We want a cordless robotic pool cleaner for our own label, built for us by a contract manufacturer at 100,000 a year. Our customers have family pools of up to 200 m² and 3 m deep, and they're tired of dragging a hose and cable about. It has to clean the floor, the walls and the waterline, and pick up leaves, sand and fine silt. It should run 3 hours on a charge, put at least 15 m³ of water an hour through its filter, and be watertight to IP68. Expect chlorine, salt and strong sun.

People lift it out by hand and empty it on the pool edge with wet fingers and no tools. Keep it under 12.5 kg dry and within 550 × 470 × 280 mm, so it fits our carton. The filter should hold 3.5 litres, or about 1 kg of wet leaves. Somebody will haul it over the edge while it's still full of water, so the place they grab has to take 230 N. It must sink by itself when it's put in.

It should charge overnight from the 25.2 V, 2 A supply we already sell, through its 5.5 × 2.1 mm plug or on our dock, whose two contacts stand 150 mm apart. Our service centre must be able to change the battery. The shelf price is about $900, which leaves us roughly $250 for the finished unit from the factory. How it moves, cleans and is made is up to you.

**Design reasoning**

**What the brief comes down to**

- Wall: the robot must press itself on and climb, so its weight under water has to be small, but still enough to sink it.
- Haul: 11 kg dry weighs 108 N. The 230 N load leaves 122 N, or about 12 kg of trapped water.
- Depth: 3 m of water is 0.3 bar. I size the dry enclosure for 0.5 bar.
- Energy: a mean of 56 W for 3 h is 168 Wh.

**1. Flood the body and keep one small box dry**

A fully dry body is simple, but even 300 × 310 × 150 mm displaces 14 kg. At the 12.5 kg limit it would float. So the hull floods, and one sealed box holds motors, battery and main board. It lies ahead of the inlet and the basket behind.

Three foam floats on the box lid bring the flooded weight to about 4 N (an estimate). With 0.3 l of air still trapped, lift rises by 2.9 N, so it still sinks. Two stainless plates trim the stern.

**2. Tracks, with two motors for everything that rolls**

Four separately driven wheels would need two more gearmotors at 0.45 kg each, with two more sealed shafts. The $250 aim speaks against that. A TPU track on each side couples front and rear wheels over a 348 mm wheelbase.

Each front wheel has an internal ring gear of 52 teeth, module 2, driven by a 14-tooth pinion. The same pinion part turns the brush beside each of the four wheels, so one moulding serves six places and the brushes need no motors.

- Speed: 99 rpm at the pinion gives 26.7 rpm at the wheel. With 38 teeth at 10.24 mm pitch, that is 0.17 m/s.
- Scrubbing: fin tips 85 mm across at 99 rpm move at 0.44 m/s, so they slip over the surface.
- Torque needed: climbing at half speed takes an estimated 4.5 N, or 4.5 × 0.062 / 2 = 0.14 N m a side. Brush friction adds about 0.2 N m.
- Torque available: 0.9 N m × 3.71 × 0.9 = 3 N m at the current limit, and half that running.
- Tooth: 0.9 N m / 14 mm = 64 N. Over 7 mm of engaged face, 64 / (7 × 2 × 0.33) is about 14 MPa at the current limit and 7 MPa running. Acetal teeth are usually allowed about 20 MPa for long running.
- Shaft: a 688 bearing in the box and an HDPE bush in the chassis wall carry it. The bush sees about 90 N on 14 × 11.6 mm, or 0.55 MPa.

The tracks are moulded 0.5% short and stretched on, so there is no tensioner. Dams in the wheel grooves guide the track teeth from both sides. A slide rail on the chassis backs the lower run over drain covers.

**3. Two jets that filter and hold the wall**

The same pumps draw water through the basket and throw it out of the top, which presses the robot to the wall. One pump with the same outlet speed would need an impeller of 66 × √2 = 93 mm, on the centre line where the controls and catch belong. I use two 66 mm impellers, 212 mm apart.

At 2,700 rpm each takes about 0.068 N m, so the pair needs 2 × 0.068 × 283 = 38 W at the shafts. The motors are rated at 0.07 N m, only 3% above an estimate, so this stays open: torque and winding heat must be measured, and a stronger motor or a lower speed chosen if they run over. I estimate 6.7 l/s at the outlets and 5.4 l/s through the inlet; the rest leaks in at seams. Through the 200 × 27 mm throat, 5.4 l/s is 1.0 m/s.

**4. A box that water pressure helps to close**

At 3 m the water presses on the lid, over the box's 251 × 150 mm mouth, with 1.1 kN. Seven ribs on the lid and twelve under the floor stiffen the PC-ABS. A 3 mm cord in a 2.3 mm groove is squeezed by 0.7 mm under 24 screws.

Each drive shaft has two lip seals, and so has each pump shaft. The drive motors stand on rubber grommets, so they follow their shafts when the box flexes. The right-hand ears are slotted 1.1 mm each way, because box and chassis shrink differently.

**5. Emptying from the top**

A bottom hatch would mean turning over a wet 11 kg robot. Instead a button under one finger releases a rear-hinged flap. Its 5 mm stroke draws the catch back 3.5 mm, against 2.5 mm of engagement, and two sprung plungers raise the edge by 8 mm.

The basket lifts out by a bail. It holds about 4 litres even with the fine insert in. A silicone valve over its inlet keeps the dirt in. The insert carries fleece for silt, but leaves the upper half of each end window bare, so a blinded fleece cannot stop the flow.

**6. The haul load**

The grip has four screws, about 58 N each at 230 N if they share it evenly. Gussets in the shoulder shell carry the pull outward to the front pillars of the chassis. Two flaps in the floor sag open when the robot is lifted, and drain it.

**7. Energy and wiring**

A 25.2 V supply means six cells in series. Three in parallel, of 3.0 Ah each, give 21.6 V × 9 Ah = 194 Wh, or 3.2 h at the estimated 60 W of full flow throughout; two would give 130 Wh, or 2.2 h. Cells of 2.6 Ah would make a somewhat cheaper pack, but their 168 Wh would last only 2.8 h at that draw. A fourth row of them would cure it, but its 0.4 kg or so needs more float as well, or the robot gets too heavy to climb. Charging at 2 A takes just under 6 h, since the current tapers off toward the end. The dock plates are 24 mm squares, 150 mm apart.

Motor and battery leads stay inside the box. Eight leads leave through two four-hole glands, and each has an inline plug, so the box can be closed and tested alone. Service loops let the lid stand 130 mm off the box. Four ultrasonic sensors look ahead, right and, twice, left.

**Making it at 100,000 a year**

- Chassis, shells, covers and ducts: injection-moulded ABS, 3 mm walls in the chassis and 2.8 mm in the main shells. Draft, and slides for side openings, follow from that.
- Wheels, pinions, catch: moulded acetal, which runs wet without grease.
- Basket and lid: polypropylene. Bail and brush supports: glass-filled PBT for stiffness.
- Brush cores: extruded PVC, sawn. Brush fins: moulded TPE.
- Motor brackets, dock plates, ballast: stamped.
- Bought: gearmotors, pump motors, battery pack, sensors, bearings, seals, glands, springs to drawing, and stainless screws.

**Assembly and service**

1. Fit drain flaps, inlet frame, dock plates, ballast and pinion bushes to the chassis.
2. Build the box: bearings, drives, drive seals, battery, board. Close the lid and pressure-test through its port.
3. Add floats and impellers, lower the box in, plug in the dock leads and fit the port panel.
4. Build the upper body aside, plug it in and screw it on from below through the pillars.
5. Fit brushes, pinions, wheels, tracks and side covers.
6. Drop in the basket and pin on the flap.

The owner reaches the basket without tools. The battery is a workshop job: running gear and upper body come off first.

**Check against the brief**

- Size: met, about 488 × 420 × 247 mm over fins and controls, against 550 × 470 × 280 mm.
- Dry mass: met, 11 kg.
- 3 hours: to be tested. At full flow throughout, 194 Wh / 60 W = 3.2 h. That is only 8% to spare on an estimated draw, so the draw at full flow must still be measured.
- 200 m² pool: to be tested. A 0.31 m brushed width at 0.17 m/s sweeps about 190 m² an hour before overlap and turns.
- Walls and waterline: to be tested. I estimate 6 N of grip against 4.5 N needed, a thin margin. At the waterline, 0.15 l of hull lifted clear uses it up, so how far the nose may rise must be worked out; more needs stronger jets.
- 15 m³/h through the filter: to be tested; the estimate is 19 m³/h when clean.
- Leaves and sand: to be tested. Silt: to be tested, and weaker, since water through the bare window halves passes only the mesh. If too much silt gets through, those openings must shrink.
- 3.5 litres: met, about 4. 1 kg of wet leaves: to be tested.
- IP68 at 3 m: to be tested.
- 230 N haul: to be tested; I expect about 3 mm of give.
- Sinks by itself: to be tested; about 4 N heavy.
- Emptying without tools: met. With wet fingers: to be tested, as the button needs about 12 N.
- Supply, plug, dock spacing and overnight charge: met, just under 6 h.
- Battery change: met, but slow.
- Chlorine, salt and sun: to be tested. Exposed metal is stainless. The unpainted ABS outside needs a UV-stabilised grade or ASA, and the acetal a long soak in chlorinated water before release.
- $250: not costed; quotes for mouldings, bought parts and assembly are still needed. Two drive motors instead of four, geared brushes and one pinion for six places serve it.

design.py (build123d, millimetres) builds the pieces and their assembly, and ends with product, the parts list, where each made piece names the folder of its shop programs. Its other words: bodies: what moves as one, the first standing still; joins: how the copies of a body hold; joints: a tree, each at 0 in the pose drawn; after: joints that move first; holds_by: the pair that keeps a setting, or hand, or load; stops: copies that meet at the end of a range; couples: gears, screws, belts and cables; followers: pushed along until they touch; rolls: how it runs on the floor; springs: their two ends; cables: drawn only; order: each copy with the way it comes from, and how far; show: about six seconds of the product at work; comes_out: pulls right out; along: threaded on before the wire is fixed; limbs: a latch, tab or flap that bends as part of its piece; yearly: how many are made in a year; spec: the ratings, loads, sizes and flows of such a product; drives: what moves each axis; tools: tool points with their payload. Part 1 of 4:

FILE: design.py
"""Cordless tracked pool cleaner. x is the robot's left, the nose points to -y, the origin lies on the floor midway between the axles."""

import functools
import math

from build123d import *


SIDES = (1, -1)  # left, right
ENDS = (-1, 1)  # front, rear
DRAFT, LEAST_DRAFT = math.tan(math.radians(0.7)), math.tan(math.radians(0.55))
SHUT_OFF = math.tan(math.radians(3.2))  # the lean of an edge along which the mould's halves shut on each other
WALL, SHELL = 3.0, 2.8  # chassis and sealed box; upper shells
CORNER_R, ROOT_R = 1.5, 0.75  # inside corners between walls; roots of ribs and bosses
GATE_FLAT = 0.35  # so deep, it keeps a gate's vestige off the seat that the piece lies in
PILOT = {2.2: 1.7, 2.9: 2.3, 3.5: 2.8, 4.2: 3.3}  # cored holes for thread-forming screws
PIN_TIGHT, PIN_PLAY = 0.05, 0.25  # of a knurled hinge pin in its seat and in its eye

# Running gear
AXLE_Y, AXLE_Z, HALF_WIDTH = 174, 67, 210
TRACK_X, TRACK_WIDTH, TRACK_R, LUG_R = 171, 36, 64, 67
WHEEL_TEETH, RUN_TEETH, TRACK_TOOTH, TOOTH_WIDTH, TRACK_STRETCH = 38, 34, 2.8, 20, 0.005
TRACK_PITCH, LUGS = 2 * AXLE_Y / RUN_TEETH, RUN_TEETH + WHEEL_TEETH // 2  # the pitch holds on the band's neutral line, straight or bent
NEUTRAL_R = WHEEL_TEETH * TRACK_PITCH / (2 * math.pi)
TRACK_BORE = 2 * NEUTRAL_R - TRACK_R
MODULE, RING_TEETH, PINION_TEETH, SHIFT, BACKLASH, GEAR_FACE = 2, 52, 14, 0.2, 0.3, 8
MESH = MODULE * (RING_TEETH - PINION_TEETH) / 2
RATIO = RING_TEETH / PINION_TEETH
DRIVE_ANGLE, BRUSH_ANGLE = 25, 44  # pinions above and below the axle line
DRIVE_Y, DRIVE_Z = -AXLE_Y + MESH * math.cos(math.radians(DRIVE_ANGLE)), AXLE_Z + MESH * math.sin(math.radians(DRIVE_ANGLE))
BRUSH_Y, BRUSH_Z = AXLE_Y + MESH * math.cos(math.radians(BRUSH_ANGLE)), AXLE_Z - MESH * math.sin(math.radians(BRUSH_ANGLE))
WHEEL_X, WHEEL_WIDTH, STUB_D, STUB_END, BUSH_D = 172, 30, 24, 198, 29
PINION_X, PINION_LENGTH, PINION_HUB, SEAT_D, SEAT_END = 144, 35, 14, 18, 168
SHAFT_D, SHAFT_FLAT, SHAFT_END = 8, 3, 156
BRUSH_R, SLEEVE_D, SLEEVE_LENGTH, SLEEVES, FIN_ROWS = 42.5, 45, 37.9, 4, 14  # the fins reach 1.9 below the lugs
CORE_D, CORE_WALL, CORE_X, PLUG_FLANGE = 37, 2.2, 3.7, 1.5
CORE_LENGTH = SLEEVES * SLEEVE_LENGTH
COVER_R, COVER_BEVEL, RING_D, RING_BED, DISC_D = 59.5, 11.5, 93, 4, 68
RING_PEG = 40  # radius of the peg that keys the trim ring
DISC_BORE, DISC_COLLAR = 60, 6  # the cover's collar for the hub disc, and its length from the ring's bed
DISC_TONGUE, DISC_TONGUE_Y, DISC_BARB, DISC_PLAY = 1.2, (11, 19), 0.4, 0.2  # each tongue's thickness and edges
CLIP_Y, CLIP_WIDTH, CLIP_SLOT, CLIP_X, PEG_Y, PEG_Z = 101, 16, (3.9, 8), 157.65, 70, 30
RAIL_X, RAIL_Y, RAIL_RIBS = 197, 120, (-115, -88, -48, -16, 16, 48, 88, 115)

# Chassis
FLOOR_Z, HOOD_R, ARCH_R, KEEL_Z, SIDE_X, SIDE_OUT, CHEEK_X, LEDGE_Z = 29, 61, 46, 11, 157.4, 161, 170.5, 143
LIP, BROW = (227, 84), (216, 111)  # y and z of the lower and upper edge of the flat on each hood
INLET_X, INLET_Y, THROAT_Y, THROAT_Z = 100, (5, 41), (36, 63), 49.4
SKIDS = [(x, -84, 98) for x in (-101, 101)] + [(x, -55, 44) for x in (-52, 0, 52)] + [(x, 92, 52) for x in (-100, -50, 0, 50, 100)]  # x, y, length
CONTACTS, CONTACT_SIZE, CONTACT_SHEET = [(75, -75), (-75, -75)], 24, 1.52
WELL, WELL_Z, CONTACT_NUT = [(-5.4, -5.4), (5.4, -5.4), (5.4, 19), (-5.4, 19)], 39.6, 2.4  # round each dock terminal
CONTACT_Z, TERMINAL_Z = FLOOR_Z + 0.6 - CONTACT_SHEET, FLOOR_Z + WALL + CONTACT_NUT
CONTACT_NUTS = (FLOOR_Z + WALL, TERMINAL_Z + 0.8)  # the terminal lies between them, so that no plastic creeps under it
POCKETS, POCKET_STEPS = [(137, -131), (-137, -131)], [(32.5, 2.5), (29.5, 5), (26.5, 8)]  # diameter, depth
DRAIN_X, DRAIN_Y, DRAIN_PLUGS = 78, 124, (-39, -13, 13, 39)
SKIRT_SCREWS = [(s * x, y) for s in SIDES for x, y in ((138, -30), (124, 48), (75, 73), (25, 73))]
BALLAST, BALLAST_AT, BALLAST_HOLE = (120, 42, 1.52), [(68, 97), (-68, 97)], 40  # trim plates
PILLARS, PILLAR_Z, BRACE_Z = [(s * 151, e * 170) for e in ENDS for s in SIDES], 196, 165
SUPPORT_SCREWS, BALLAST_Z = [(s * 9, e * 143) for e in ENDS for s in SIDES], 42
PANEL_SCREWS, PANEL_FOOT_Z = [(58, 197), (-58, 197)], 127
GUIDE_Y, GUIDE_TOP, LEAD_SLOTS, HOOD_VENTS = (50, 125), 115, (145.5, 152), [(s * 100, e * 192.8) for e in ENDS for s in SIDES]
LEAD_IN, KEY_Y, KEY_STOP_Z = math.tan(math.radians(30)), 154, 75  # of the basket

# Upper body: y, height of the crown, height at x = 160, radius of the shoulder
CROWN = [(-230, 209, 185, 24), (-200, 221.5, 199, 23), (-170, 232.5, 213.5, 21), (-140, 237, 225, 19), (-110, 240, 229.5, 18), (-80, 243, 232.5, 18), (-50, 245, 234.5, 18), (-20, 246, 235.5, 18),
         (10, 246, 235.5, 18), (40, 244.5, 233.5, 18), (70, 241.5, 230.5, 18), (100, 237, 226, 19), (130, 231.5, 220.5, 21), (160, 226, 214.5, 24), (190, 221.5, 209, 27), (220, 218.5, 204.5, 30)]
FLANK_LEAN, TAIL_LEAN, TAIL_CREASE = 0.167, 0.17, (165, 0.025)  # above the crease the stern leans so much more
SEAM_FRONT = [(0, -150, 236.5), (90, -142, 233), (148, -128, 227), (173, -100, 222)]
SEAM_DIP = (179, 69, 185)
SEAM_REAR = [(176, 124, 205), (160, 149, 212), (115, 164, 220), (0, 170, 224.5)]
SPLIT = [(200, -2), (48, 1), (41, 11)]  # between deck and flap
SENSOR_Z, SENSORS = 168, [(1, -100), (1, 141), (-1, -100)]  # side, y
BEZEL, BEZEL_SHIFT, EYE_Y, EYE_Z = (46, 27), 9, -198, 143
CHIN_Z = 116.6  # a flat for the gate under the fascia
VENTS = [(s * x, y) for s in SIDES for x, y in ((103, -158), (128, 184))]
GRILLE, GRILLE_CORNERS, VANES, VANE_PITCH = [(68, -16), (73, -122), (140, -86), (147, -16)], (7, 6, 32, 8), 6, 10.5
DISH, DISH_EDGE = Plane((68, -16, 244.2), x_dir=(1, 0, -0.088), z_dir=(0.088, -0.112, 1)), [(63, -14), (63, -146), (160, -99), (160, -14)]  # each grille lies sunk toward the nose
GRILLE_VENT, CHIN_VENT = (74, 86, 233, 239.8), (82, 168.4)  # they let the air out when the robot is put in
HANDLE = [(-230, 91, 119, 180.5), (-185, 89, 117, 182), (-158, 84, 108, 187), (-144.4, 74, 94, 190)]  # y, half width at the floor and at z = 215, floor
SCOOP = [(-40, 50, 249), (-66, 48, 235), (-92, 46, 218), (-118, 45, 202), (-144, 45, 192)]  # y, half width of the floor, floor
SCOOP_END = -141.7
POD, POD_TOP, POD_FLOOR, POWER_Y, LIGHT_BAR = [(-38, -45), (-30, -87), (30, -87), (38, -45)], (247, 243.5), 227, -66, (84, 3, -39)
BUTTON_Y, BUTTON_D, BUTTON_Z = -8, 28, 237
BUTTON_TRAVEL, CATCH_TRAVEL, CATCH_Z, NOSE_Z, SILL_GAP = 5, 3.5, 221, 3.4, 0.5  # a wedge of 35 degrees
HINGE_X, HINGE_Y, HINGE_Z, FLAP_OPEN, GRIP_Z = 91, 186, 208.5, 100, 192
HINGE_PIN, HINGE_SEAT, HINGE_POCKET, HINGE_R, CHEEK, BAND = 4, 15, 6.4, 5.3, 4.4, 4.4
PLUNGER, PLUNGER_Z, PLUNGER_STROKE, PLUNGER_SPARE = (60, 7.5), 220, 8, 0.5
FENCE_Y, RIM_FINS = 15.4, [(124, 159.2), (138, 154.6)]  # they keep the basket's rim from hooking under catch and shoulder
PORT_Z, PORT_X, TETHER_X = 134, 22, -26
DUCT_Z, BOSS_Z, TRIM_SCREWS = 200, 219, [(76, -135), (-76, -135)]
DECK_BOSSES, SHOULDER_BOSSES = [(155, -11), (151, -93), (60, -11)], [(169, -70), (127, -148)]
GRIP_SCREWS, FASCIA_SCREWS = [(s * x, y) for s in SIDES for x, y in ((87, -165), (36, -170))], [(133, -172), (-133, -172)]
POD_SCREWS, CATCH_SCREWS = [(47, -34), (-47, -34)], [(24, -8), (-24, -8)]

# Sealed box and pumps
BOX_X, BOX_Y, BOX_FLOOR, BOX_RIM, FLANGE, PLATE = 125.5, (-160, -10), 42, 124, 4.5, 4
FLOOR_RIBS, LID_RIBS, LID_RIB = (10.5, 31.5, 52.5, 66, 85, 104), (0, 42, -42, 70, -70, 106, -106), 15  # floor and lid bear 0.5 bar at under 25 MPa
BOX_EARS = [(s * 147.5, y) for s in SIDES for y in (-100, -25)]
EAR_HOLE, EAR_SLOT = 4.2, 1.1  # ISO 273 coarse; the right ears and their collar are slotted so far each way, since box and chassis shrink apart
LID_SCREWS = ([(36 * k, y) for y in (BOX_Y[0] - 11, BOX_Y[1] + 11) for k in range(-3, 4)]
              + [(s * (BOX_X + out), y) for s in SIDES for out, y in ((10, -158), (11, -122), (11, -85), (11, -48), (10, -12))])
CORD, CORD_GROOVE = 3, 2.3
MOTOR_X, MOTOR_D, MOTOR_PCD, BRACKET_SHEET, BRACKET_Z = 119, 36, 28, 1.9, 56
# Bearing and pinion bush alone set each drive shaft. The motor follows it on two grommets, which take its torque and let the box flex under water.
BRACKET_SCREWS, GROMMET_HOLE, GROMMET_LIP = [(108, -114), (96, -103)], 8, 2
PUMP_X, PUMP_Y, PUMP_TOP, PUMP_LENGTH, PUMP_EAR = 106, -56, 154, 50, 27
# At 2700 rpm the blades advance 1.49 m/s in water that comes at 1.25: 3.8 l/s against 2.4 kPa, for 0.068 N m with the seals.
# The outlets give 6.7 l/s, of which about 5.4 come through the inlet and the rest through seams. The inlet takes 1.4 kPa, the filter 0.4 when clean, ducts and grilles 0.6.
IMPELLER_D, IMPELLER_Z, TIP_GAP, BLADES, BLADE_LEAD, BLADE_SPAN = 66, 169, 1.5, 3, 33, 70
BLADE_FOIL, BLADE_NOSE_R = [0.8, 0.95, 1.1, 1.25, 1.4, 1.5, 1.5, 1.3, 0.9], 0.4  # a blade's thickness at even steps from its trailing edge to its round nose
PACK, PACK_Y = (170, 70, 39), -67  # 6S3P of 18650 cells
TRAY_Z, TRAY_SCREWS = 86, [(s * 42, y) for s in SIDES for y in (-111, -23)]
BOARD, BOARD_Z, BOARD_HOLES = (160, 76, 1.6), 95, [(s * 74, e * 32) for s in SIDES for e in ENDS]
PANEL_BOARD_Z, PANEL_BOARD_HOLES = 236, [(21, 0), (-21, 0)]
GLANDS, TEST_PORT, LID_TOP, SEAL_X, SEAL_D, BEARING_SEAT = [(22, -136), (-22, -136)], (-21, -104), BOX_RIM + PLATE, 128, 18, 17.5
LEAD_D, GLAND_SEAT = 3, 2.2  # four leads stand on a square in each gland
# The floats lie on the lid's ribs. They leave the flooded robot about 4 N heavy, so that it sinks with 0.3 l of air still in it; the centre of buoyancy lies 5 mm above the centre of mass.
FLOAT, FLOATS, CENTRE_FLOAT, CENTRE_FLOAT_Y, CENTRE_POSTS = (76, 58, 38), [(88, -128), (-88, -128)], (92, 72, 52), -41, (21, -21)
FLOAT_Z, FLOAT_POST, FLOAT_POSTS = LID_TOP + LID_RIB, 18, FLOATS + [(x, CENTRE_FLOAT_Y) for x in CENTRE_POSTS]
# sockets on the main board, from its middle
SOCKETS = {"battery": (0, 29), "left drive": (58, -30), "right drive": (-58, -30), "left pump": (58, 29), "right pump": (-58, 29), "pod": (0, -31),
           "left front": (20, -31), "left rear": (35, -31), "right front": (-35, -31), "front": (-20, -31), "charge": (14, 32), "dock": (26, 32)}

# Filter basket
BASKET_X, BASKET_Y, BASKET_Z, BASKET_R, BASKET_WALL, BASKET_TAPER, RIM = 135, (24.5, 151), (52, 198), 20, 2.2, 0.026, 8
BASKET_MID = sum(BASKET_Y) / 2
WINDOW_Z, WINDOW_PITCH, WINDOW_WIDTH, END_WINDOW = (66, 184), 56, 50, 74
CHIMNEY_Y, CHIMNEY_Z, VALVE_SCREWS = (39, 63), 64, [(x, 70) for x in (-80, 0, 80)]
# Lid and bail fold right over and come to rest far from their pins, so that no hand can lever a knuckle off.
BASKET_PIN, LID_PIN_X, LID_PIN_Y, LID_PIN_Z, KNUCKLE, LID_OPEN = 3, 90, 12.5, 203, 4.8, 271.5
BAIL_Z, BAIL_EYE, BAIL_OVER, LID_TOP_Z = 204.5, 3.8, 172.5, BASKET_Z[1] + 14.5
LATCH_HALF, THUMB_HALF, DETENT_Z, END_BAR = 16, 10, 191, (122, 129)


# ---------------------------------------------------------------- shapes that many pieces share
def polar(r, degrees):
    return r * math.cos(math.radians(degrees)), r * math.sin(math.radians(degrees))


def outline(points, radii=0, z=0, plane=Plane.XY):
    """A closed polygon with rounded corners, at height z above a plane."""
    corners = [plane.from_local_coords((u, v, z)) for u, v in points]
    radii = radii if isinstance(radii, (tuple, list)) else [radii] * len(corners)
    turns = []
    for k, (p, r) in enumerate(zip(corners, radii)):
        a, b = (corners[k - 1] - p).normalized(), (corners[(k + 1) % len(corners)] - p).normalized()
        half = math.radians(a.get_angle(b)) / 2
        turns.append((p + a * (r / math.tan(half)), p + (a + b).normalized() * (r / math.sin(half) - r), p + b * (r / math.tan(half))) if r else (p,))
    edges = []
    for turn, following in zip(turns, turns[1:] + turns[:1]):
        edges += [Edge.make_three_point_arc(*turn)] if len(turn) > 1 else []
        edges.append(Edge.make_line(turn[-1], following[0]))
    return Wire(edges)


def inset(points, by):
    """The polygon with each side moved inward."""
    corners = [Vector(p) for p in points]
    sense = math.copysign(1, sum(a.cross(b).Z for a, b in zip(corners, corners[1:] + corners[:1])))
    normals = [Vector(0, 0, sense).cross((b - a).normalized()) for a, b in zip(corners, corners[1:] + corners[:1])]
    return [tuple(p + (m + n) * (by / (1 + m.dot(n))))[:2] for p, m, n in zip(corners, normals[-1:] + normals, normals)]


def rectangle(x0, x1, y0, y1):
    return [(x0, y0), (x1, y0), (x1, y1), (x0, y1)]


def stepped(points, radii, levels, plane=Plane.XY):
    """A ruled loft of one outline through levels of (height, inset)."""
    radii = radii if isinstance(radii, (tuple, list)) else [radii] * len(points)
    return Solid.make_loft([outline(inset(points, by), [r and max(r - by, 0.3) for r in radii], z, plane) for z, by in levels], ruled=True)


def drafted(points, z0, z1, radii=0, by=0, slope=DRAFT, plane=Plane.XY):
    """A prism that narrows from z0 toward z1."""
    return stepped(points, radii, [(z0, by), (z1, by + abs(z1 - z0) * slope)], plane)


def prism(points, z0, z1, radii=0, plane=Plane.XY):
    return Solid.extrude(Face(outline(points, radii, z0, plane)), plane.z_dir * (z1 - z0))


def slab(x0, x1, y0, y1, z0, z1):
    return Solid.make_box(abs(x1 - x0), abs(y1 - y0), abs(z1 - z0), Plane((min(x0, x1), min(y0, y1), min(z0, z1))))


def post(at, d, z0, z1, slope=DRAFT, plane=Plane.XY):
    """A round boss or core pin, d across at z0, that narrows toward z1."""
    start = Plane(plane.from_local_coords((*at, z0)), x_dir=plane.x_dir, z_dir=plane.z_dir * math.copysign(1, z1 - z0))
    return Solid.make_cone(d / 2, d / 2 - abs(z1 - z0) * slope, abs(z1 - z0), start) if slope else Solid.make_cylinder(d / 2, abs(z1 - z0), start)


def hole(at, d, z0, z1, plane=Plane.XY):
    return post(at, d, z0, z1, 0, plane)


def pilot(at, screw, mouth, bottom, plane=Plane.XY):
    """The cored hole for a thread-forming screw, with its lead-in."""
    way, r, depth = math.copysign(1, bottom - mouth), PILOT[screw] / 2, abs(bottom - mouth)
    section = outline([(0, -0.2), (r + 0.6, -0.2), (r, 0.5), (r - depth * LEAST_DRAFT, depth), (0, depth)], plane=Plane.XZ)
    return Plane(plane.from_local_coords((*at, mouth)), x_dir=plane.x_dir, z_dir=plane.z_dir * way) * Solid.revolve(Face(section), 360, Axis.Z)


def oblong(length, r, z, plane=Plane.XY):
    """An outline of two half circles whose centres lie length apart."""
    p = lambda u, v: plane.from_local_coords((u, v, z))
    h = length / 2
    return Wire([Edge.make_line(p(-h, r), p(h, r)), Edge.make_three_point_arc(p(h, r), p(h + r, 0), p(h, -r)),
                 Edge.make_line(p(h, -r), p(-h, -r)), Edge.make_three_point_arc(p(-h, -r), p(-h - r, 0), p(-h, r))])


def oblongs(length, levels, plane=Plane.XY):
    """A ruled loft of oblongs through levels of (height, radius)."""
    return Solid.make_loft([oblong(length, r, z, plane) for z, r in levels], ruled=True)


def turned(points):
    """Revolves a half section of (radius, z) in the piece that is being built."""
    with BuildSketch(Plane.XZ) as section:
        Polygon(*points, align=None)
    revolve(section.sketch, Axis.Z)


def cut(*solids):
    add(list(solids), mode=Mode.SUBTRACT)


def clip(solid):
    add(solid, mode=Mode.INTERSECT)


def corners(solid, where, inside=True):
    """The sharp inside or outside edges of a solid, in the places named."""
    first, found = {}, []
    for face in solid.faces():
        for edge in face.edges():
            if (other := first.setdefault(edge, face)) is not face and edge.length > 1e-4 and where(at := edge @ 0.5):
                a, b = face.normal_at(at), other.normal_at(at)
                if a.get_angle(b) > 45 and (a.cross(b).dot(edge % 0.5) < 0) == inside:
                    found.append(edge)
    return found


def blend(part, radius, where=lambda at: True):
    """Rounds inside corners of the piece that is being built."""
    fillet(corners(part.part, where), radius)


def rounded(room, radius, where=lambda at: True):
    """A room that leaves round inside corners where it is cut from a piece."""
    return room.fillet(radius, corners(room, where, inside=False))


def both(*solids):
    """Features of the left side, with their twins on the right."""
    return [*solids, *(s.mirror(Plane.YZ) for s in solids)]


def across(side, x, y, z, angle=0):
    """The place of a piece whose own z points outward; angle runs from +y toward +z."""
    return Plane((side * x, y, z), x_dir=(0, *polar(1, angle)), z_dir=(side, 0, 0)).location


FRONT = Plane((0, 0, 0), x_dir=(1, 0, 0), z_dir=(0, -1, 0))  # x and z, with heights toward the nose
AXLES = Plane.YZ.shift_origin((0, 0, AXLE_Z))


# ---------------------------------------------------------------- the skin of the upper body; off is the depth below it
def flank(z):
    return 185 - (z - 150) * FLANK_LEAN


def tail(z):
    return 216 - (z - 112) * TAIL_LEAN - max(z - TAIL_CREASE[0], 0) * TAIL_CREASE[1]


def bowed(z, half, tip, far, corner, bow, flare=0):
    """A plan with straight sides and one bowed end."""
    way = math.copysign(1, tip - far)
    swing = math.degrees(math.asin((half - corner) / (bow - corner)))
    cy = tip - way * (bow - (bow - corner) * math.cos(math.radians(swing)))
    p = lambda s, a: Vector(s * (half - corner + polar(corner, a)[1]), cy + way * polar(corner, a)[0], z)
    arc, line, mid = Edge.make_three_point_arc, Edge.make_line, (90 + swing) / 2
    return Wire([line((half + flare, far, z), p(1, 90)), arc(p(1, 90), p(1, mid), p(1, swing)), arc(p(1, swing), (0, tip, z), p(-1, swing)),
                 arc(p(-1, swing), p(-1, mid), p(-1, 90)), line(p(-1, 90), (-half - flare, far, z)), line((-half - flare, far, z), (half + flare, far, z))])


@functools.cache
def crown(off):
    """The doubly curved top with its rounded shoulders."""
    sections, foot = [], 19
    for y, top, edge, r in CROWN:
        big = 160**2 / (2 * (top - edge)) + (top - edge) / 2
        cx = 155
        for _ in range(6):
            cz = top - big + math.sqrt((big - r) ** 2 - cx**2)
            cx = flank(cz + polar(r, foot)[1]) - polar(r, foot)[0] - 0.4
        start = 90 - math.degrees(math.asin(cx / (big - r)))
        p = lambda s, a: Vector(s * (cx + polar(r - off, a)[0]), y, cz + polar(r - off, a)[1])
        low = lambda s: p(s, foot) + Vector(s * math.tan(math.radians(foot)), 0, -1) * (p(s, foot).Z - 90)
        arc, line, mid = Edge.make_three_point_arc, Edge.make_line, (start + foot) / 2
        sections.append(Wire([line(low(1), p(1, foot)), arc(p(1, foot), p(1, mid), p(1, start)), arc(p(1, start), (0, y, top - off), p(-1, start)),
                              arc(p(-1, start), p(-1, mid), p(-1, foot)), line(p(-1, foot), low(-1)), line(low(-1), low(1))]))
    return Solid.make_loft(sections)


@functools.cache
def walls(off):
    """Flanks and stern, flared over the tracks."""
    levels = [(100, 191.5), (145, 190.5), (149, 186.5), *[(z, flank(z)) for z in (156, TAIL_CREASE[0], 260)]]
    return Solid.make_loft([bowed(z - 0.6 * off, half - off * (0.95 if z > 150 else 1), tail(z) - off * 0.9, -225, 44 - off, 1700) for z, half in levels], ruled=True)


@functools.cache
def hull(off):
    return walls(off).intersect(crown(off)).solid()


@functools.cache
def nose(off):
    """The fascia, creased at z = 163."""
    levels = [(108, 184, -212, 50, 800), (163, 179.5, -217, 46, 800), (232, 168, -194, 26, 470)]
    return Solid.make_loft([bowed(z, half - off, tip + off, -140 + off, corner - off, bow - off, 0.5) for z, half, tip, corner, bow in levels], ruled=True)


@functools.cache
def hatch(lift=0.0):
    """The funnel whose wall is the seam round deck and flap."""
    apex, rim_z = Vector(0, 20, 100), 270
    p = lambda q, s=1: (Vector(s * q[0], q[1], q[2]) - apex) * ((rim_z - apex.Z) / (q[2] - apex.Z))
    front = [p(q, -1) for q in SEAM_FRONT[:0:-1]] + [p(q) for q in SEAM_FRONT]
    rear = [p(q) for q in SEAM_REAR] + [p(q, -1) for q in SEAM_REAR[-2::-1]]
    left, right = (p(SEAM_DIP, s) for s in SIDES)
    ways = lambda a, b, c, d: [(b - a).normalized(), (d - c).normalized()]
    rim = Wire([Edge.make_spline(front, ways(right, front[0], front[-1], left), scale=False), Edge.make_line(front[-1], left), Edge.make_line(left, rear[0]),
                Edge.make_spline(rear, ways(left, rear[0], rear[-1], right), scale=False), Edge.make_line(rear[-1], right), Edge.make_line(right, front[0])])
    return Solid.make_loft([rim.scale(0.3, about=(0, 0, 0)), rim], ruled=True).translate(apex + Vector(0, 0, lift))


def split_side(end, gap=0.25):
    """All that lies before (-1) or behind (1) the seam between deck and flap."""
    return prism(inset([(-x, y) for x, y in SPLIT] + SPLIT[::-1] + [(200, end * 240), (-200, end * 240)], gap), 150, 270)


def hoods(gap=0.2):
    """The room that the chassis and the tracks take from the upper shells."""
    levels = [(162, HOOD_R + gap), (170, LUG_R - 1), (175, LUG_R + 2.5), (185, LUG_R + 7), (230, LUG_R + 7)]
    return oblongs(2 * AXLE_Y, [(-x, r) for x, r in levels[::-1]] + levels, AXLES)


def trough(y, floor_half, top_half, floor, corner, top=215):
    """A U-shaped section across the robot, open upward."""
    rise = floor_half + (top_half - floor_half) * (275 - floor) / (top - floor)
    return outline([(-rise, 275), (-floor_half, floor), (floor_half, floor), (rise, 275)], (0, corner, corner, 0), -y, FRONT)


@functools.cache
def scoop(off):
    """The finger well that runs from beside the pod down under the handle."""
    well = Solid.make_loft([trough(y, half + 0.8 * off, half + 0.8 * off + 11, floor - 1.15 * off, 9 + off, floor + 40) for y, half, floor in SCOOP])
    return well.cut(drafted([(-42, -20), (-42, -45), (-33, -91), (33, -91), (42, -45), (42, -20)], 262, 190, (0, 0, 9, 9, 0, 0), off + 3.2, -0.17))


def handle_way(off):
    return Solid.make_loft([trough(y + off * (y == HANDLE[-1][0]), low + 0.6 * off, high + 1.3 * off, floor - off, 14 + off) for y, low, high, floor in HANDLE], ruled=True)


def eye_recess(off):
    mouth, back = [(-47, 115), (47, 115), (35, 160), (-35, 160)], [(-21, 131), (21, 131), (18, 155), (-18, 155)]
    return Solid.make_loft([outline(inset(p, -1.15 * off), r + off, -y, FRONT) for p, r, y in ((mouth, 7, -219), (back, 4, EYE_Y + off))], ruled=True)


def stern_well(off):
    """The finger grip under the flap's tail."""
    levels = [(GRIP_Z - off, 92 + 0.2 * off, 175.5), (193.5 - 0.9 * off, 100 + 0.5 * off, 175), (197 - 0.5 * off, 105 + off, 174), (240, 106 + off, 173)]
    return Solid.make_loft([outline(rectangle(-half, half, y - off, 235), (4 + off, 4 + off, 0, 0), z) for z, half, y in levels], ruled=True)


def tail_plan(gap):
    return prism(inset([(-117, 156), (117, 156), (104.5, 178), (104.5, 235), (-104.5, 235), (-104.5, 178)], gap), 204, 240)


def sensor_plane(side, y):
    return Plane((side * flank(SENSOR_Z), y, SENSOR_Z), x_dir=(0, 1, 0), z_dir=(side, 0, FLANK_LEAN))


def sensor_seat(side, y):
    """The shallow bed of a bezel and the hole for the sensor's barrel."""
    bed = oblongs(BEZEL[0] - BEZEL[1], [(-1.2, BEZEL[1] / 2 + 0.2), (3, BEZEL[1] / 2 + 1.4)], sensor_plane(side, y - BEZEL_SHIFT))
    return bed.fuse(hole((y, SENSOR_Z - 0.3), 17, side * 175, side * 184, Plane.YZ))


def port_notch(by=0):
    return drafted([(-82, 102), (82, 102), (52, 151), (-52, 151)], -222, -200, (0, 0, 8, 8), by, 0, FRONT)


def pocket_width(top):
    """Its sides lean more where the pin's slots open into them."""
    knee, lean = top - 6, 6 * SHUT_OFF
    return stepped(rectangle(HINGE_X - HINGE_POCKET / 2, HINGE_X + HINGE_POCKET / 2, 172, HINGE_Y + 3.6), 0, [(183, -lean - (knee - 183) * LEAST_DRAFT), (knee, -lean), (top, 0)])


def hinge_pocket():
    """Cored from below; its roof and rear wall hold the flap's pin."""
    r = (HINGE_PIN + PIN_PLAY) / 2
    side = [(175, 184), (HINGE_Y + r + 0.3, 184), (HINGE_Y + r, HINGE_Z + r), (175.3, HINGE_Z + r)]
    return prism(side, 80, 110, (0, 0, r - 0.05, 0), Plane.YZ).intersect(pocket_width(HINGE_Z + 3)).solid()


def pin_slots():
    """Open upward in both side walls of a hinge seat: with the pocket they form an eye that needs no side core."""
    r = (HINGE_PIN + PIN_PLAY) / 2
    slot = [(HINGE_Y - r, HINGE_Z - r), (HINGE_Y + r, HINGE_Z - r), (HINGE_Y + r + 0.2, HINGE_Z + 12), (HINGE_Y - r - 0.2, HINGE_Z + 12)]
    return [prism(slot, HINGE_X + s * HINGE_POCKET / 2, HINGE_X + s * (HINGE_SEAT / 2 + 1), (r - 0.05, r - 0.05, 0, 0), Plane.YZ) for s in SIDES]


CHEEKS = [HINGE_X + s * (HINGE_SEAT / 2 + 0.25 + CHEEK / 2) for s in SIDES]


def cheek_notches():
    return [drafted(rectangle(x - CHEEK / 2 - 0.3, x + CHEEK / 2 + 0.3, 164, 180), HINGE_Z - 2.9, 222, slope=-SHUT_OFF) for x in CHEEKS]


def under_skin(*solids, off=SHELL / 2):
    """Bosses and ribs that hang from the top, cut off half way through its wall; or their holes, which end at the wall."""
    return [s.intersect(crown(off)).solid() for s in solids]


def brow_lip(gap=0):
    """The thick rim under the handle's front edge."""
    return slab(-166, 166, -230, -160, 190, 240).cut(post((0, 267 + gap), 940, 190, 240), crown(6.5 + gap))


def brow_band(gap=0):
    """The thickened wall that carries the grip out to the front pillars."""
    return slab(-158 - gap, 158 + gap, -230, -146 + gap, 190, 245).cut(crown(BAND + gap))


def handle_gussets():
    """They spread the handle's pull from the grip's outer boss into the band, and from there into the left front boss."""
    (x, y), (grip_x, grip_y) = PILLARS[0], GRIP_SCREWS[0]
    foot = PILLAR_Z + 2.5
    inward = prism([(x + 7.5, foot), (FASCIA_SCREWS[0][0] - 2, foot), (120, 215), (120, 240), (x + 7.5, 240)], 160, 180, 0, FRONT).intersect(drafted(rectangle(100, 170, y - 1.6, y + 1.6), 232, foot - 1))
    rearward = prism([(y - 7.5, foot), (y + 9, foot), (y + 32, 221), (y + 32, 240), (y - 7.5, 240)], 140, 160, 0, Plane.YZ).intersect(drafted(rectangle(x - 1.6, x + 1.6, -190, -120), 232, foot - 1))
    return inward.solid(), rearward.solid(), drafted(rectangle(grip_x - 13, grip_x + 8, grip_y - 1.6, grip_y + 1.6), 232, 214.4)


def brow():
    """The cone on which the shoulder ends in front."""
    return Solid.make_cone(520 - 0.23 * 115, 520 + 0.23 * 45, 160, Plane((0, 313, 100)))


@functools.cache
def make_shoulder():
    with BuildPart() as part:
        add(hull(0))
        clip(brow())
        # the room inside stops short of a lip under the handle's front edge, and of the stern grip
        room = rounded(hull(SHELL).cut(brow_band(), stern_well(SHELL)).cut(brow_lip()).solid(), SHELL / 2, lambda at: at.Y > 170 and at.Z > 150)
        cut(rounded(room, ROOT_R, lambda at: at.Y < -195 and at.Z > 200 and abs(at.X) < 100))
        add(under_skin(*[post(p, 11, 240, PILLAR_Z + 2.5) for p in PILLARS[:2]], *[post(p, 9.4, 240, PILLAR_Z) for p in PILLARS[2:]], *[post(p, 10.4, 240, 214) for p in GRIP_SCREWS],
                       *[post(p, 8, 240, PILLAR_Z + 2.5) for p in FASCIA_SCREWS],
                       *both(post(SHOULDER_BOSSES[1], 8, 240, DUCT_Z), *handle_gussets(), *[drafted(rectangle(x - 1.1, x + 1.1, y - 0.3, y + 7), 222, PILLAR_Z - 2) for x, y in RIM_FINS])))
        x, y = SHOULDER_BOSSES[0]
        add([s.intersect(hull(SHELL / 2)).solid() for s in both(post((x, y), 7.6, 222, DUCT_Z), drafted(rectangle(x + 2, 182, y - 1.2, y + 1.2), 222, DUCT_Z + 1))])
        cut(hatch(), stern_well(0), tail_plan(-0.3).cut(crown(4.2)).solid(), port_notch(), hoods())
        # hinge seats in the corners of the stern grip
        seat = prism([(170, 188), (HINGE_Y + HINGE_R + 0.15, 188), (HINGE_Y + HINGE_R - 0.12, HINGE_Z + HINGE_R), (170, HINGE_Z + HINGE_R)], 80, 110, (0, 0, HINGE_R - 0.2, 0), Plane.YZ)
        add(both(seat.intersect(drafted(rectangle(HINGE_X - HINGE_SEAT / 2, HINGE_X + HINGE_SEAT / 2, 160, 200), 188, 216, by=-0.15, slope=LEAST_DRAFT)).solid().intersect(stern_well(SHELL / 2)).solid()))
        cut(*both(hinge_pocket(), *pin_slots(), *cheek_notches()))
        blend(part, SHELL / 2, lambda at: abs(at.X) < 1 and abs(at.Z - GRIP_Z) < 0.1)
        blend(part, ROOT_R, lambda at: any(4 < math.dist(p, (at.X, at.Y)) < 5.3 for p in GRIP_SCREWS[1::2] + PILLARS[2:]))
        cut(*[sensor_seat(*s) for s in SENSORS], *[oblongs(8, [(205, 0.8), (240, 0.8)], Plane((x, y, 0))) for x, y in VENTS])
        cut(*under_skin(*[pilot(p, 4.2, PILLAR_Z + (2.5 if p[1] < 0 else 0), 235) for p in PILLARS], *[pilot(p, 3.5, 214, 235) for p in GRIP_SCREWS],
                        *[pilot(p, 3.5, PILLAR_Z + 2.5, 235) for p in FASCIA_SCREWS], *both(pilot(SHOULDER_BOSSES[1], 3.5, DUCT_Z, 235)), off=SHELL - 0.2), *both(pilot(SHOULDER_BOSSES[0], 3.5, DUCT_Z, DUCT_Z + 14)))
    return part.part


def forked_ear(places, half, root, tip, z):
    """An ear 2.5 thick at its screws (x, y, hole), which thins toward its tip; their slots are open that way."""
    way, xs = math.copysign(1, tip - root), [x for x, _, _ in places]
    ear = drafted(rectangle(min(xs) - half, max(xs) + half, z, z + 2.5), -root, -tip, by=(4 - abs(places[0][1] - root)) * LEAST_DRAFT, slope=LEAST_DRAFT, plane=FRONT)
    slot = lambda x, y, d: [(x + s * (d / 2 + flare), y + way * along) for s, flare, along in ((-1, 0, 0), (1, 0, 0), (1, 0.4, 18), (-1, 0.4, 18))]
    return ear.cut(*[s for x, y, d in places for s in (hole((x, y), d, z - 1, z + 4), prism(slot(x, y, d), z - 1, z + 4))])


@functools.cache
def make_fascia():
    """Each ear has a screw of its own, and is clamped again between pillar and shoulder."""
    x, y = PILLARS[0]
    with BuildPart() as part:
        add(nose(0))
        add(drafted([(-42.5, 117.6), (42.5, 117.6), (35.2, 161.8), (-35.2, 161.8)], 211, 219, 8.5, slope=0.05, plane=FRONT).intersect(nose(-0.6)).solid())  # a rim round the sensor's recess
        cut(nose(SHELL).cut(eye_recess(SHELL - 0.3)))
        blend(part, SHELL / 2, lambda at: abs(at.X) < 55 and at.Y < EYE_Y - 5 and 109 < at.Z < 170 and nose(SHELL / 2).is_inside(at))
        add([s.intersect(nose(SHELL / 2)).solid() for s in both(forked_ear([(x, y, 4.6), (*FASCIA_SCREWS[0], 3.9)], 8, -204, y + 8, PILLAR_Z))])
        blend(part, ROOT_R, lambda at: abs(at.Z - PILLAR_Z - 1) < 3)
        clip(crown(6.8))
        cut(eye_recess(0), handle_way(3.8), hole((0, EYE_Z), 16.4, 190, 200, FRONT), slab(-200, 200, -151, -100, 100, 250), slab(-99, 99, -230, -200, 100, CHIN_Z), hoods())
        cut(*both(prism([(-171, 215), (-170, 198), (-150, 186), (-150, 215)], 162, 190, 0, Plane.YZ), oblongs(7, [(204, 0.7), (220, 0.9)], FRONT.shift_origin((CHIN_VENT[0], 0, CHIN_VENT[1])))))
        add(both(slab(170, 200, -153, -151, LEDGE_Z - 2, 172).intersect(walls(SHELL + 0.4)).solid().cut(nose(SHELL / 2)).solids().sort_by(SortBy.VOLUME)[-1]))  # closes the gap to the shoulder
    return part.part


@functools.cache
def make_handle_trim():
    with BuildPart() as part:
        add(drafted([(-95, 171), (95, 171), (141, 231), (-141, 231)], 180, 225, (18, 18, 0, 0), slope=0.02, plane=FRONT))
        clip(nose(-2.5))
        chamfer([e for e in part.edges(Select.NEW) if e.center().Z < 225], 1.2)
        cut(nose(-0.05))
        add(handle_way(2.5).intersect(nose(-1)).solid())
        blend(part, 1.2, lambda at: at.Y < -180)
        add([forked_ear([(*p, 3.9)], 6, SCOOP_END - 1, p[1] + 6, BOSS_Z - 2.5) for p in TRIM_SCREWS])
        cut(handle_way(0), Solid.extrude(Face(trough(-146, SCOOP[-1][1], SCOOP[-1][1] + 11, SCOOP[-1][2] + 0.4, 9, SCOOP[-1][2] + 40)), (0, 5, 0)))
        blend(part, 1.2, lambda at: abs(at.Y - HANDLE[-1][0]) < 0.1)
        clip(crown(SHELL + 0.4))
        cut(brow_band(0.4))
        cut(brow_lip(0.4), slab(-70, 70, -146, -140, 231.4, 240))  # a flat for the gate under the deck
    return part.part


def grip_body(off):
    plan = [(-101, -183), (0, -194), (101, -183), (100, -151), (-100, -151)]
    return stepped(plan, (12, 200, 12, 8, 8), [(207.5 + off, 7 + 0.4 * off), (211 + 0.4 * off, 2.5 + off), (240, off)])


@functools.cache
def make_grip():
    with BuildPart() as part:
        add(grip_body(0))
        ribs = [drafted(rectangle(x - 0.9, x + 0.9, -200, -145), 200, 241) for x in (-72, -52, -12, 12, 52, 72)]
        cut(grip_body(2.5).fuse(slab(-70, 70, -180, -160, 235, 245)).cut(*ribs, *[post(p, 12, 205, 214) for p in GRIP_SCREWS]))
        blend(part, 0.6, lambda at: abs(at.X) < 75)
        clip(crown(BAND + 0.2))
        cut(*[s for p in GRIP_SCREWS for s in (post(p, 7.6, 205, 211.5), hole(p, 3.9, 210, 215))])
    return part.part


def light_bar_slot(by=0):
    return drafted(rectangle(-LIGHT_BAR[0] / 2, LIGHT_BAR[0] / 2, LIGHT_BAR[2] - LIGHT_BAR[1] / 2, LIGHT_BAR[2] + LIGHT_BAR[1] / 2), 238, 250, 0.3, by, 0)


def button_chamfer(grown=0):
    return post((0, BUTTON_Y), BUTTON_D + 6 + grown, 247.6, 244.6, 1)


def deck_openings():
    return [*both(drafted(GRILLE, 222, 250, GRILLE_CORNERS, -0.7)), drafted(POD, 236, 252, 7, -0.5), light_bar_slot(-0.15), post((0, BUTTON_Y), BUTTON_D + 0.5, 230, 250), button_chamfer()]


def on_dish(points, radii, z):
    """An outline, given as seen from above, that lies z over the floor of the left dish."""
    lifted = [DISH.to_local_coords(Vector(x, y, DISH.origin.Z + z - DISH.z_dir.dot(Vector(x, y, DISH.origin.Z) - DISH.origin) / DISH.z_dir.Z)) for x, y in points]
    return outline([(p.X, p.Y) for p in lifted], radii, lifted[0].Z, DISH)


def dish(off):
    """The bevel that leads down to the left grille."""
    return Solid.make_loft([on_dish(inset(GRILLE, -0.3 * off), GRILLE_CORNERS, -off), on_dish(inset(DISH_EDGE, -off), (9, 7, 48, 14), 7 - 0.7 * off)], ruled=True)


@functools.cache
def make_deck():
    with BuildPart() as part:
        add(hull(0))
        cut(scoop(0))
        fillet([e for e in part.edges(Select.NEW) if e.center().Y > SCOOP_END], 3)
        clip(hatch(0.3).fuse(slab(-60, 60, SCOOP_END, -90, 180, 250)))
        clip(split_side(-1))
        cut(hull(SHELL).cut(scoop(SHELL).cut(slab(-99, 99, -160, SCOOP_END, 170, 280)), *both(dish(SHELL))), *both(dish(0)))
        blend(part, SHELL / 2, lambda at: 41 < abs(at.X) < 63 and SCOOP_END < at.Y < -45 and at.Z > 230)
        add(under_skin(*both(*[post(p, 7.8, 250, BOSS_Z) for p in DECK_BOSSES + TRIM_SCREWS[:1]]), *[post(p, 7, 250, POD_FLOOR + 2.5) for p in POD_SCREWS],
                       *[post(p, 7, 250, CATCH_Z) for p in CATCH_SCREWS], post((0, BUTTON_Y), BUTTON_D + 4.6, 250, BUTTON_Z),
                       # ribs roof the catch at its nose and at its tail, and hold its spring down
                       *[drafted(rectangle(-9, 9, *ys), 250, CATCH_Z + 8.2) for ys in ((8.4, 10.5), (-27.6, -25.4))], drafted(rectangle(-8.8, 8.8, 3, 9), 250, BUTTON_Z),
                       drafted(rectangle(-1.1, 1.1, -33, -26), 250, CATCH_Z + 8.2)))
        cut(*deck_openings())
        cut(*under_skin(*both(*[pilot(p, 3.5, BOSS_Z, 245) for p in DECK_BOSSES + TRIM_SCREWS[:1]]), *[pilot(p, 2.9, POD_FLOOR + 2.5, 245) for p in POD_SCREWS],
                        *[pilot(p, 2.9, CATCH_Z, 245) for p in CATCH_SCREWS], off=SHELL - 0.2))
    return part.part


@functools.cache
def ducktail(off):
    """The spoiler on the flap's tail: y, height in the middle, height at x = 120."""
    rows = [(158, 227, 220.6), (174, 225, 217.6), (190, 226, 215.2), (206, 227.5, 213.5)]
    rows = [(y, top - off * k, edge - off * k) for (y, top, edge), k in zip(rows, (1.3, 1, 1, 1))]
    return Solid.make_loft([Wire([Edge.make_three_point_arc((120, y, edge), (0, y, top), (-120, y, edge)),
                                  *Wire.make_polygon([(-120, y, edge), (-120, y, 195), (120, y, 195), (120, y, edge)], close=False).edges()]) for y, top, edge in rows])


def keeper_window():
    return slab(-7.5, 7.5, 5, 16, CATCH_Z + NOSE_Z - SILL_GAP, CATCH_Z + 9.5)


@functools.cache
def make_flap():
    with BuildPart() as part:
        add(hull(0))
        clip(hatch(0.5))
        clip(split_side(1))
        cut(hull(SHELL), tail_plan(2).intersect(slab(-130, 130, 163, 240, 200, 240)).solid())
        spoiler = ducktail(0).cut(ducktail(3.3)).intersect(tail_plan(0.8)).solid()
        add(spoiler.intersect(walls(-0.3)).solid().cut(slab(-130, 130, 150, 160.5, 200, 240)))
        # two cheeks straddle each hinge seat, with the stop pad between them; a lip closes the gap over the stern grip
        cheek = [(161, HINGE_Z + 2.7), (167, HINGE_Z + 2.7), (169.5, HINGE_Z - 2.5), (178, HINGE_Z - 2.5), (HINGE_Y - 2, HINGE_Z - 5.4), (HINGE_Y + 5.6, HINGE_Z - 5.4), (HINGE_Y + 6.2, 232), (160.7, 232)]
        cheeks = [prism(cheek, x - 3, x + 3, (0, 0, 2, 0, 4, 5, 0, 0), Plane.YZ).intersect(drafted(rectangle(x - CHEEK / 2, x + CHEEK / 2, 150, 200), 232, 200, by=-0.18, slope=LEAST_DRAFT)).solid() for x in CHEEKS]
        pad = slab(CHEEKS[1], CHEEKS[0], HINGE_Y - 1, HINGE_Y + 8.3, HINGE_Z + 6.85, 232)  # open, its corner meets the seat 9.4 under the pin
        add([s.intersect(ducktail(1.5)).solid() for s in both(*cheeks, pad) + [slab(-100, 100, 171, 173.4, 200, 240).cut(crown(3.8))]])
        # the keeper; four ribs that lead the cheeks' load forward and keep the basket on its gasket
        rib = prism([(60, LID_TOP_Z + 0.45), (139, LID_TOP_Z + 0.2), (143, HINGE_Z + 2.7), (163, HINGE_Z + 2.7), (163, 250), (40, 250)], 0, 120, 0, Plane.YZ)
        add(under_skin(drafted(rectangle(-12, 12, 11.4, 14.4), 250, CATCH_Z - 1), *both(*[drafted(rectangle(x - 1.45, x + 1.45, 30, 170), 250, 205, slope=LEAST_DRAFT).intersect(rib).solid() for x in CHEEKS])))
        blend(part, ROOT_R, lambda at: 20 < at.Y < 150)
        cut(keeper_window(), *both(hole((HINGE_Y, HINGE_Z), HINGE_PIN - PIN_TIGHT, HINGE_X - 14, HINGE_X + 14, Plane.YZ)))
    return part.part


def vane_lines():
    """Where each vane's upper edge lies at the rear of the grille: x, z."""
    return [(x := 86 + k * VANE_PITCH, 247.5 - x**2 / 2400) for k in range(VANES)]


def along_vanes(points):
    """A section at the rear of the grille, drawn forward down the deck's slope."""
    return Solid.extrude(Face(outline(points, 0, 0, FRONT)), (0, -130, -8.5))


def under_vanes():
    """The side of the saw-tooth line that the mould's core fills."""
    teeth = [p for x, z in vane_lines() for p in ((x - 6.6, z - 12), (x - 5.4, z - 12), (x + 2.2, z + 3), (x + 3.3, z + 3))]
    return along_vanes([(60, DUCT_Z - 2), (60, teeth[0][1]), *teeth[1:-1], (160, teeth[-1][1]), (160, DUCT_Z - 2)])


def grille_top(off=0):
    """The rim follows the dish, and the vanes round off toward it."""
    ring = lambda by, z: on_dish(inset(GRILLE, by), [max(r - by, 1) for r in GRILLE_CORNERS], z - off)
    return Solid.make_loft([ring(-2, -55), ring(-2, 0.9), ring(1.2, 1.4), ring(2.6, 3.6), ring(5, 5.4), ring(12, 7.5)], ruled=True)


def grille_vent():
    """Under the deck, where air gathers."""
    x0, x1, z0, z1 = GRILLE_VENT
    return drafted(rectangle(x0, x1, z0, z1), 13, 19.5, 1, plane=FRONT)

@functools.cache
def make_left_grille():
    with BuildPart() as part:
        add(drafted(GRILLE, DUCT_Z, 250, GRILLE_CORNERS, -0.65))
        cut(drafted(GRILLE, DUCT_Z - 1, 255, GRILLE_CORNERS, 1.9, LEAST_DRAFT), drafted(GRILLE, 255, 215, GRILLE_CORNERS, 1.4, LEAST_DRAFT).cut(under_vanes()), grille_vent())
        vanes = [along_vanes([(x + 1.2, z + 3), (x + 3.2, z + 3), (x - 4.4, z - 12), (x - 6.4, z - 12)]) for x, z in vane_lines()]
        add([vane.intersect(prism(inset(GRILLE, 0.8), 215, 255, [r - 0.8 for r in GRILLE_CORNERS])).solid() for vane in vanes])
        clip(grille_top())
        add([prism([(x + polar(r, a + t)[0], y + polar(r, a + t)[1]) for r, t in ((6.4, 45), (6.4, -45), (19.5, -167), (19.5, 167))], DUCT_Z, DUCT_Z + 2.5, (4, 4, 0, 0))
             for (x, y), a in zip(DECK_BOSSES, (35, -32, 145))])
        add([post(p, 8.4, DUCT_Z + 2, BOSS_Z) for p in DECK_BOSSES])
        cut(drafted(GRILLE, DUCT_Z - 1, 210, GRILLE_CORNERS, 1.9, LEAST_DRAFT))
        # the tube of a plunger that lifts the flap
        (x, y), lip = PLUNGER, PLUNGER_Z + 2 + PLUNGER_STROKE
        fence = prism([(y, DUCT_Z + 2), (FENCE_Y, DUCT_Z + 2), (FENCE_Y - 0.3, lip - 2), (y + 5.4, lip + 1.6), (y, lip + 1.6)], x - 2, x + 2, 0, Plane.YZ)
        add([prism(rectangle(x - 6.3, x + 6.3, DECK_BOSSES[2][1], FENCE_Y), DUCT_Z, DUCT_Z + 2.5, (0, 0, 5, 5)), post(PLUNGER, 12.3, DUCT_Z + 2, lip + 2),
             drafted(rectangle(x - 1, x + 1, DECK_BOSSES[2][1], y), DUCT_Z + 2, BOSS_Z - 3), fence.intersect(drafted(rectangle(x - 1.2, x + 1.2, 0, 20), DUCT_Z, lip + 2)).solid()])
        cut(*[post(p, 4.3, DUCT_Z - 1, BOSS_Z + 1) for p in DECK_BOSSES], post(PLUNGER, 8.4, DUCT_Z - 1, lip), hole(PLUNGER, 5.2, lip - 1, lip + 3))
        clip(crown(-1))
    return part.part


@functools.cache
def make_right_grille():
    with BuildPart() as part:
        add(make_left_grille())
        mirror(about=Plane.YZ, mode=Mode.REPLACE)
    return part.part


def stern_plane(depth):
    return Plane((0, tail(PORT_Z) - depth, PORT_Z), x_dir=(-1, 0, 0), z_dir=(0, 1, TAIL_LEAN))


PORT_Y = tail(PORT_Z) - 7  # the floor of the cap's bed
PORT_PANEL = [(-84, -26), (84, -26), (54, 22), (-54, 22)]


@functools.cache
def make_port_panel():
    with BuildPart() as part:
        with BuildSketch(stern_plane(4.6)):
            Polygon(*PORT_PANEL, align=None)
        extrude(amount=-2.5)
        bed = Plane((0, 0, PORT_Z), x_dir=(1, 0, 0), z_dir=(0, -1, 0))
        add([drafted(rectangle(-44, 44, -13, 13), -PORT_Y - 6, -PORT_Y + 2.5, 11, plane=bed).intersect(stern_plane(5) * slab(-99, 99, -99, 99, -20, 0)).solid(),
             post((PORT_X, 0), 20.6, -PORT_Y, -PORT_Y + 8.5, 2 * DRAFT, bed),
             stern_plane(5) * prism(PORT_PANEL, 0, 4).cut(prism(inset(PORT_PANEL, 2.2), -1, 5)),  # a rim that closes the gap to the shoulder
             *[forked_ear([(x, y, 3.9)], 6, tail(PANEL_FOOT_Z) - 6.4, y - 6, PANEL_FOOT_Z) for x, y in PANEL_SCREWS]])
        clip(walls(SHELL + 0.4))
        cut(drafted(rectangle(-41.5, 41.5, -10.5, 10.5), -PORT_Y - 8, -PORT_Y, 8.5, plane=bed), post((PORT_X, 0), 16.1, -PORT_Y - 1, -PORT_Y + 6, 2 * DRAFT, bed),
            hole((PORT_X, 0), 8.2, -PORT_Y, -PORT_Y + 10, bed), hole((TETHER_X, 0), 5, -PORT_Y - 1, -PORT_Y + 4, bed), hoods())
    return part.part


def make_port_cap():
    """Silicone: a hollow plug over the charge socket, tethered to a button."""
    span = PORT_X - TETHER_X
    with BuildPart() as part:
        with BuildSketch():
            SlotOverall(34, 19)
            with Locations((span, 0)):
                Circle(9)
        extrude(amount=3.5)
        chamfer(part.edges().group_by(Axis.Z)[-1], 0.8)
        with BuildSketch():
            with Locations((span / 2, 0)):
                Rectangle(span, 8)
        extrude(amount=1.2)
        add([post((0, 0), 16.6, 0, -4), post((0, 0), 16.5, -4, -5, 0.6), hole((span, 0), 5, 0, -2.5), post((span, 0), 6.2, -2.5, -5.5, 0.45)])
        cut(post((0, 0), 12, -5, 1))
    return part.part


def make_bezel():
    with BuildPart() as part:
        add(oblongs(BEZEL[0] - BEZEL[1], [(0, BEZEL[1] / 2), (1.7, BEZEL[1] / 2 - 0.3)], Plane((-BEZEL_SHIFT, 0, 0))))
        turned([(0, 1), (12.8, 1), (11.6, 3.4), (0, 3.4)])
        cut(post((0, 0), 20.4, 4, 1.4), hole((0, 0), 16.3, -1, 2))
        cut(drafted(rectangle(-BEZEL[0], GATE_FLAT - BEZEL_SHIFT - BEZEL[0] / 2, -10, 10), 0, 2, slope=-DRAFT))  # a flat for the gate
    return part.part


def make_side_cover():
    """The outer face is z = 0; the ring is at -x."""
    span, reach = 2 * AXLE_Y, SIDE_OUT - HALF_WIDTH
    with BuildPart() as part:
        add(oblongs(span, [(-6.5, COVER_R), (-3, COVER_R - 0.1), (0, COVER_R - COVER_BEVEL)]))
        cut(oblongs(span, [(-7, COVER_R - 2.3), (-5.2, COVER_R - 2.4), (-2.8, COVER_R - COVER_BEVEL - 0.5)]).cut(post((-AXLE_Y, 0), RING_D + 5, -2, -6.4)))
        add([post((e * PEG_Y, s * PEG_Z), 11.2, -2, reach) for e in ENDS for s in SIDES])
        add([drafted(rectangle(-110, 110, s * PEG_Z - 0.9, s * PEG_Z + 0.9), -2, -12) for s in SIDES] + [drafted(rectangle(x - 0.9, x + 0.9, -46, 46), -2, -11) for x in (-CLIP_Y, -PEG_Y, -24, 24, PEG_Y, CLIP_Y)])
        add([*cover_clips(), post((-AXLE_Y, 0), DISC_BORE + 3.6, -6, -RING_BED - DISC_COLLAR)])
        cut(*[post((e * PEG_Y, s * PEG_Z), 7, reach - 1, -2.8) for e in ENDS for s in SIDES], post((-AXLE_Y, 0), RING_D + 0.3, 1, -RING_BED),
            post((-AXLE_Y, 0), DISC_BORE, -RING_BED - DISC_COLLAR, 0, -DRAFT))
        add(post((RING_PEG - AXLE_Y, 0), 3, -4.5, -2.6))
    return part.part


def cover_clips():
    """A split clip beside each wheel, whose barbs catch 1.2 deep behind the chassis wall; their backs slope, so that a pull of 75 N frees the cover."""
    catch, edge = CLIP_X - HALF_WIDTH, CLIP_SLOT[1]
    side = [(-3.2, -2), (1.35, -2), (1.22, -14), (-0.15, catch + 0.1), (1.2, catch - 0.7), (1.2, catch - 1), (-0.9, catch - 3.4), (-2.5, catch - 3.4)]
    arm = lambda s: [(s * (edge + u), v) for u, v in side]
    width = lambda y: drafted(rectangle(y - CLIP_WIDTH / 2, y + CLIP_WIDTH / 2, -20, 20), -1, catch - 5)
    return [prism(arm(s), e * CLIP_Y - CLIP_WIDTH, e * CLIP_Y + CLIP_WIDTH, 0, Plane.YZ).intersect(width(e * CLIP_Y)).solid() for e in ENDS for s in SIDES]


def make_trim_ring():
    """Six creases swirl across its face."""
    face = lambda off: Solid.make_cone(DISC_D / 2 + 0.3 - 9.2, RING_D / 2 - 1.2 + 9.2, 3.2, Plane((0, 0, 1.6 - off)))
    with BuildPart() as part:
        turned([(30.5, 0), (RING_D / 2 - 0.15, 0), (RING_D / 2 - 0.25, 3.8), (RING_D / 2 - 1.2, 3.8), (DISC_D / 2 + 0.3, 2.6), (DISC_D / 2 + 0.2, 1.6), (30.5, 1.6)])
        crease = Solid.revolve(Face(outline([(27.6, 5), (30, 5), (29.6, 1), (28.8, 1)], plane=Plane.XZ)), 88, Axis.Z).translate((15, 0, 0)).intersect(face(0.4)).solid()
        cut(*[Rot(0, 0, a) * crease for a in range(0, 360, 60)], post((RING_PEG, 0), 3.3, 0, 1.6))
        cut(drafted(rectangle(RING_D / 2 - 0.15 - GATE_FLAT, RING_D, -10, 10), 0, 4, slope=-DRAFT))  # a flat for the gate
    return part.part


def make_hub_disc():
    """Four tongues snap behind the cover's collar, and its rim keeps the ring in."""
    bore, catch, (near, far) = DISC_BORE / 2, -DISC_COLLAR - DISC_PLAY, DISC_TONGUE_Y
    outer, barb, tip = bore - DISC_PLAY, bore + DISC_BARB, catch - 2.1
    inner = outer - DISC_TONGUE
    with BuildPart() as part:
        turned([(0, 4), (DISC_D / 2 - 0.6, 4), (DISC_D / 2, 3.4), (DISC_D / 2, 1.6), (outer, 1.6), (outer, catch), (barb, catch), (barb, catch - 0.4), (inner + 1, tip), (inner + 0.1, tip), (inner, 1.6), (0, 1.6)])
        blend(part, DISC_TONGUE / 3, lambda at: at.Z > 0)
        cut(*[drafted(rectangle(-DISC_D, DISC_D, *gap), 1.6, tip - 1, slope=-DRAFT) for gap in ((-DISC_D, -far), (-near, near), (far, DISC_D))])
    return part.part


def on_track(s):
    """The place at distance s along the fitted track's neutral line, from the top of the front wheel: x runs along it and y outward."""
    run, bend = 2 * AXLE_Y, math.pi * NEUTRAL_R
    half, s = divmod(s + 1e-9, run + bend)
    return Rot(0, 0, 180 * half) * Pos((1 - TRACK_STRETCH) * (min(s, run) - AXLE_Y), 0) * Rot(0, 0, -math.degrees(max(s - run, 0) / NEUTRAL_R))


def make_track():
    """As moulded, 0.5% short of its way round the wheels: stretched on, each run pulls with about 16 N. Its edges are thinned to clear the cover."""
    half, grip = TRACK_WIDTH / 2, TOOTH_WIDTH / 2
    span, bore, outer = ((1 - TRACK_STRETCH) * size for size in (2 * AXLE_Y, TRACK_BORE, TRACK_R))
    mirrored = lambda levels: [(-z, *rest) for z, *rest in levels[:0:-1]] + levels
    tooth = stepped([(-3.1, bore + 0.8), (-1.9, bore - TRACK_TOOTH), (1.9, bore - TRACK_TOOTH), (3.1, bore + 0.8)], 0, mirrored([(0, 0), (grip, grip * DRAFT)]))
    ridge = lambda top, foot: [(foot, outer - 1.6), (foot - 1.9, top), (0.8, top), (0, top - 0.8), (-0.8, top), (1.9 - foot, top), (-foot, outer - 1.6)]
    lug = Solid.make_loft([outline(ridge(top, foot), 0, z) for z, top, foot in mirrored([(0, LUG_R, 3.8), (half - 3.5, LUG_R - 0.25, 3.7), (half - 0.3, outer - 0.5, 3.6)])], ruled=True)
    with BuildPart() as part:
        add(oblongs(span, mirrored([(0, outer), (half, outer - half * DRAFT)])))
        cut(oblongs(span, mirrored([(0, bore), (12.5, bore + 0.15), (14.3, bore + 1.6), (half + 1, bore + 1.7)])))
        add([on_track(k * TRACK_PITCH) * tooth for k in range(2 * LUGS)] + [on_track((2 * k + 0.5) * TRACK_PITCH) * lug for k in range(LUGS)])
    return part.part


def make_sleeve():
    """Each row of fins is slit in the middle, and its two halves are staggered; one row is bare, with a seam and two tab slots.
    The fins are thin, so that all four brushes press with about 4 N and leave the tracks their grip."""
    half, root = SLEEVE_LENGTH / 2, SLEEVE_D / 2 - 0.6

    def fin(way):
        levels = [(root, 1.1, half - 0.2), (BRUSH_R, 0.6, half - 2.6)]  # radius, half thickness, length
        return Solid.make_loft([Wire.make_polygon([(r, -t, 0), (r, t, 0), (r - 0.3, t - 0.18, way * b), (r - 0.3, 0.18 - t, way * b)]) for r, t, b in levels], ruled=True)

    with BuildPart() as part:
        bore = CORE_D / 2 + 0.05
        turned([(bore + 0.2, -half), (SLEEVE_D / 2 - 0.2, -half), (SLEEVE_D / 2, 0), (SLEEVE_D / 2 - 0.2, half), (bore + 0.2, half), (bore, 0)])
        add([Rot(0, 0, 360 * k / FIN_ROWS + 4.5 * way) * fin(way) for k in range(1, FIN_ROWS) for way in SIDES])
        add([Rot(0, 0, a) * stepped(rectangle(CORE_D / 2 - 1.6, CORE_D / 2 + 1, -1.85, 1.85), 0, [(-half, 0.2), (0, 0), (half, 0.2)]) for a in range(0, 360, 90)])
        cut(stepped(rectangle(SLEEVE_D / 2 - 0.8, 24, -3.2, -1.8), 0, [(-half, 0), (0, 0.2), (half, 0)]),
            *[drafted(rectangle(SLEEVE_D / 2 - 1.2, 24, 1, 3), way * half, way * (half - 9)) for way in SIDES])
    return part.part


# ---------------------------------------------------------------- chassis
def hood_flat(end, off):
    """The flat that is sunk into a brush hood."""
    low, high = Vector(0, end * LIP[0], LIP[1]), Vector(0, end * BROW[0], BROW[1])
    up = (high - low).normalized()
    out = Vector(0, end * up.Z, -end * up.Y)
    face = Plane(low - out * off, x_dir=up.cross(out), z_dir=out)
    return drafted(rectangle(-SIDE_X + 0.4 - 2 * off, SIDE_X - 0.4 + 2 * off, -30, (high - low).length + 6), 0, 12, (0, 0, 14, 14), slope=-0.15, plane=face)
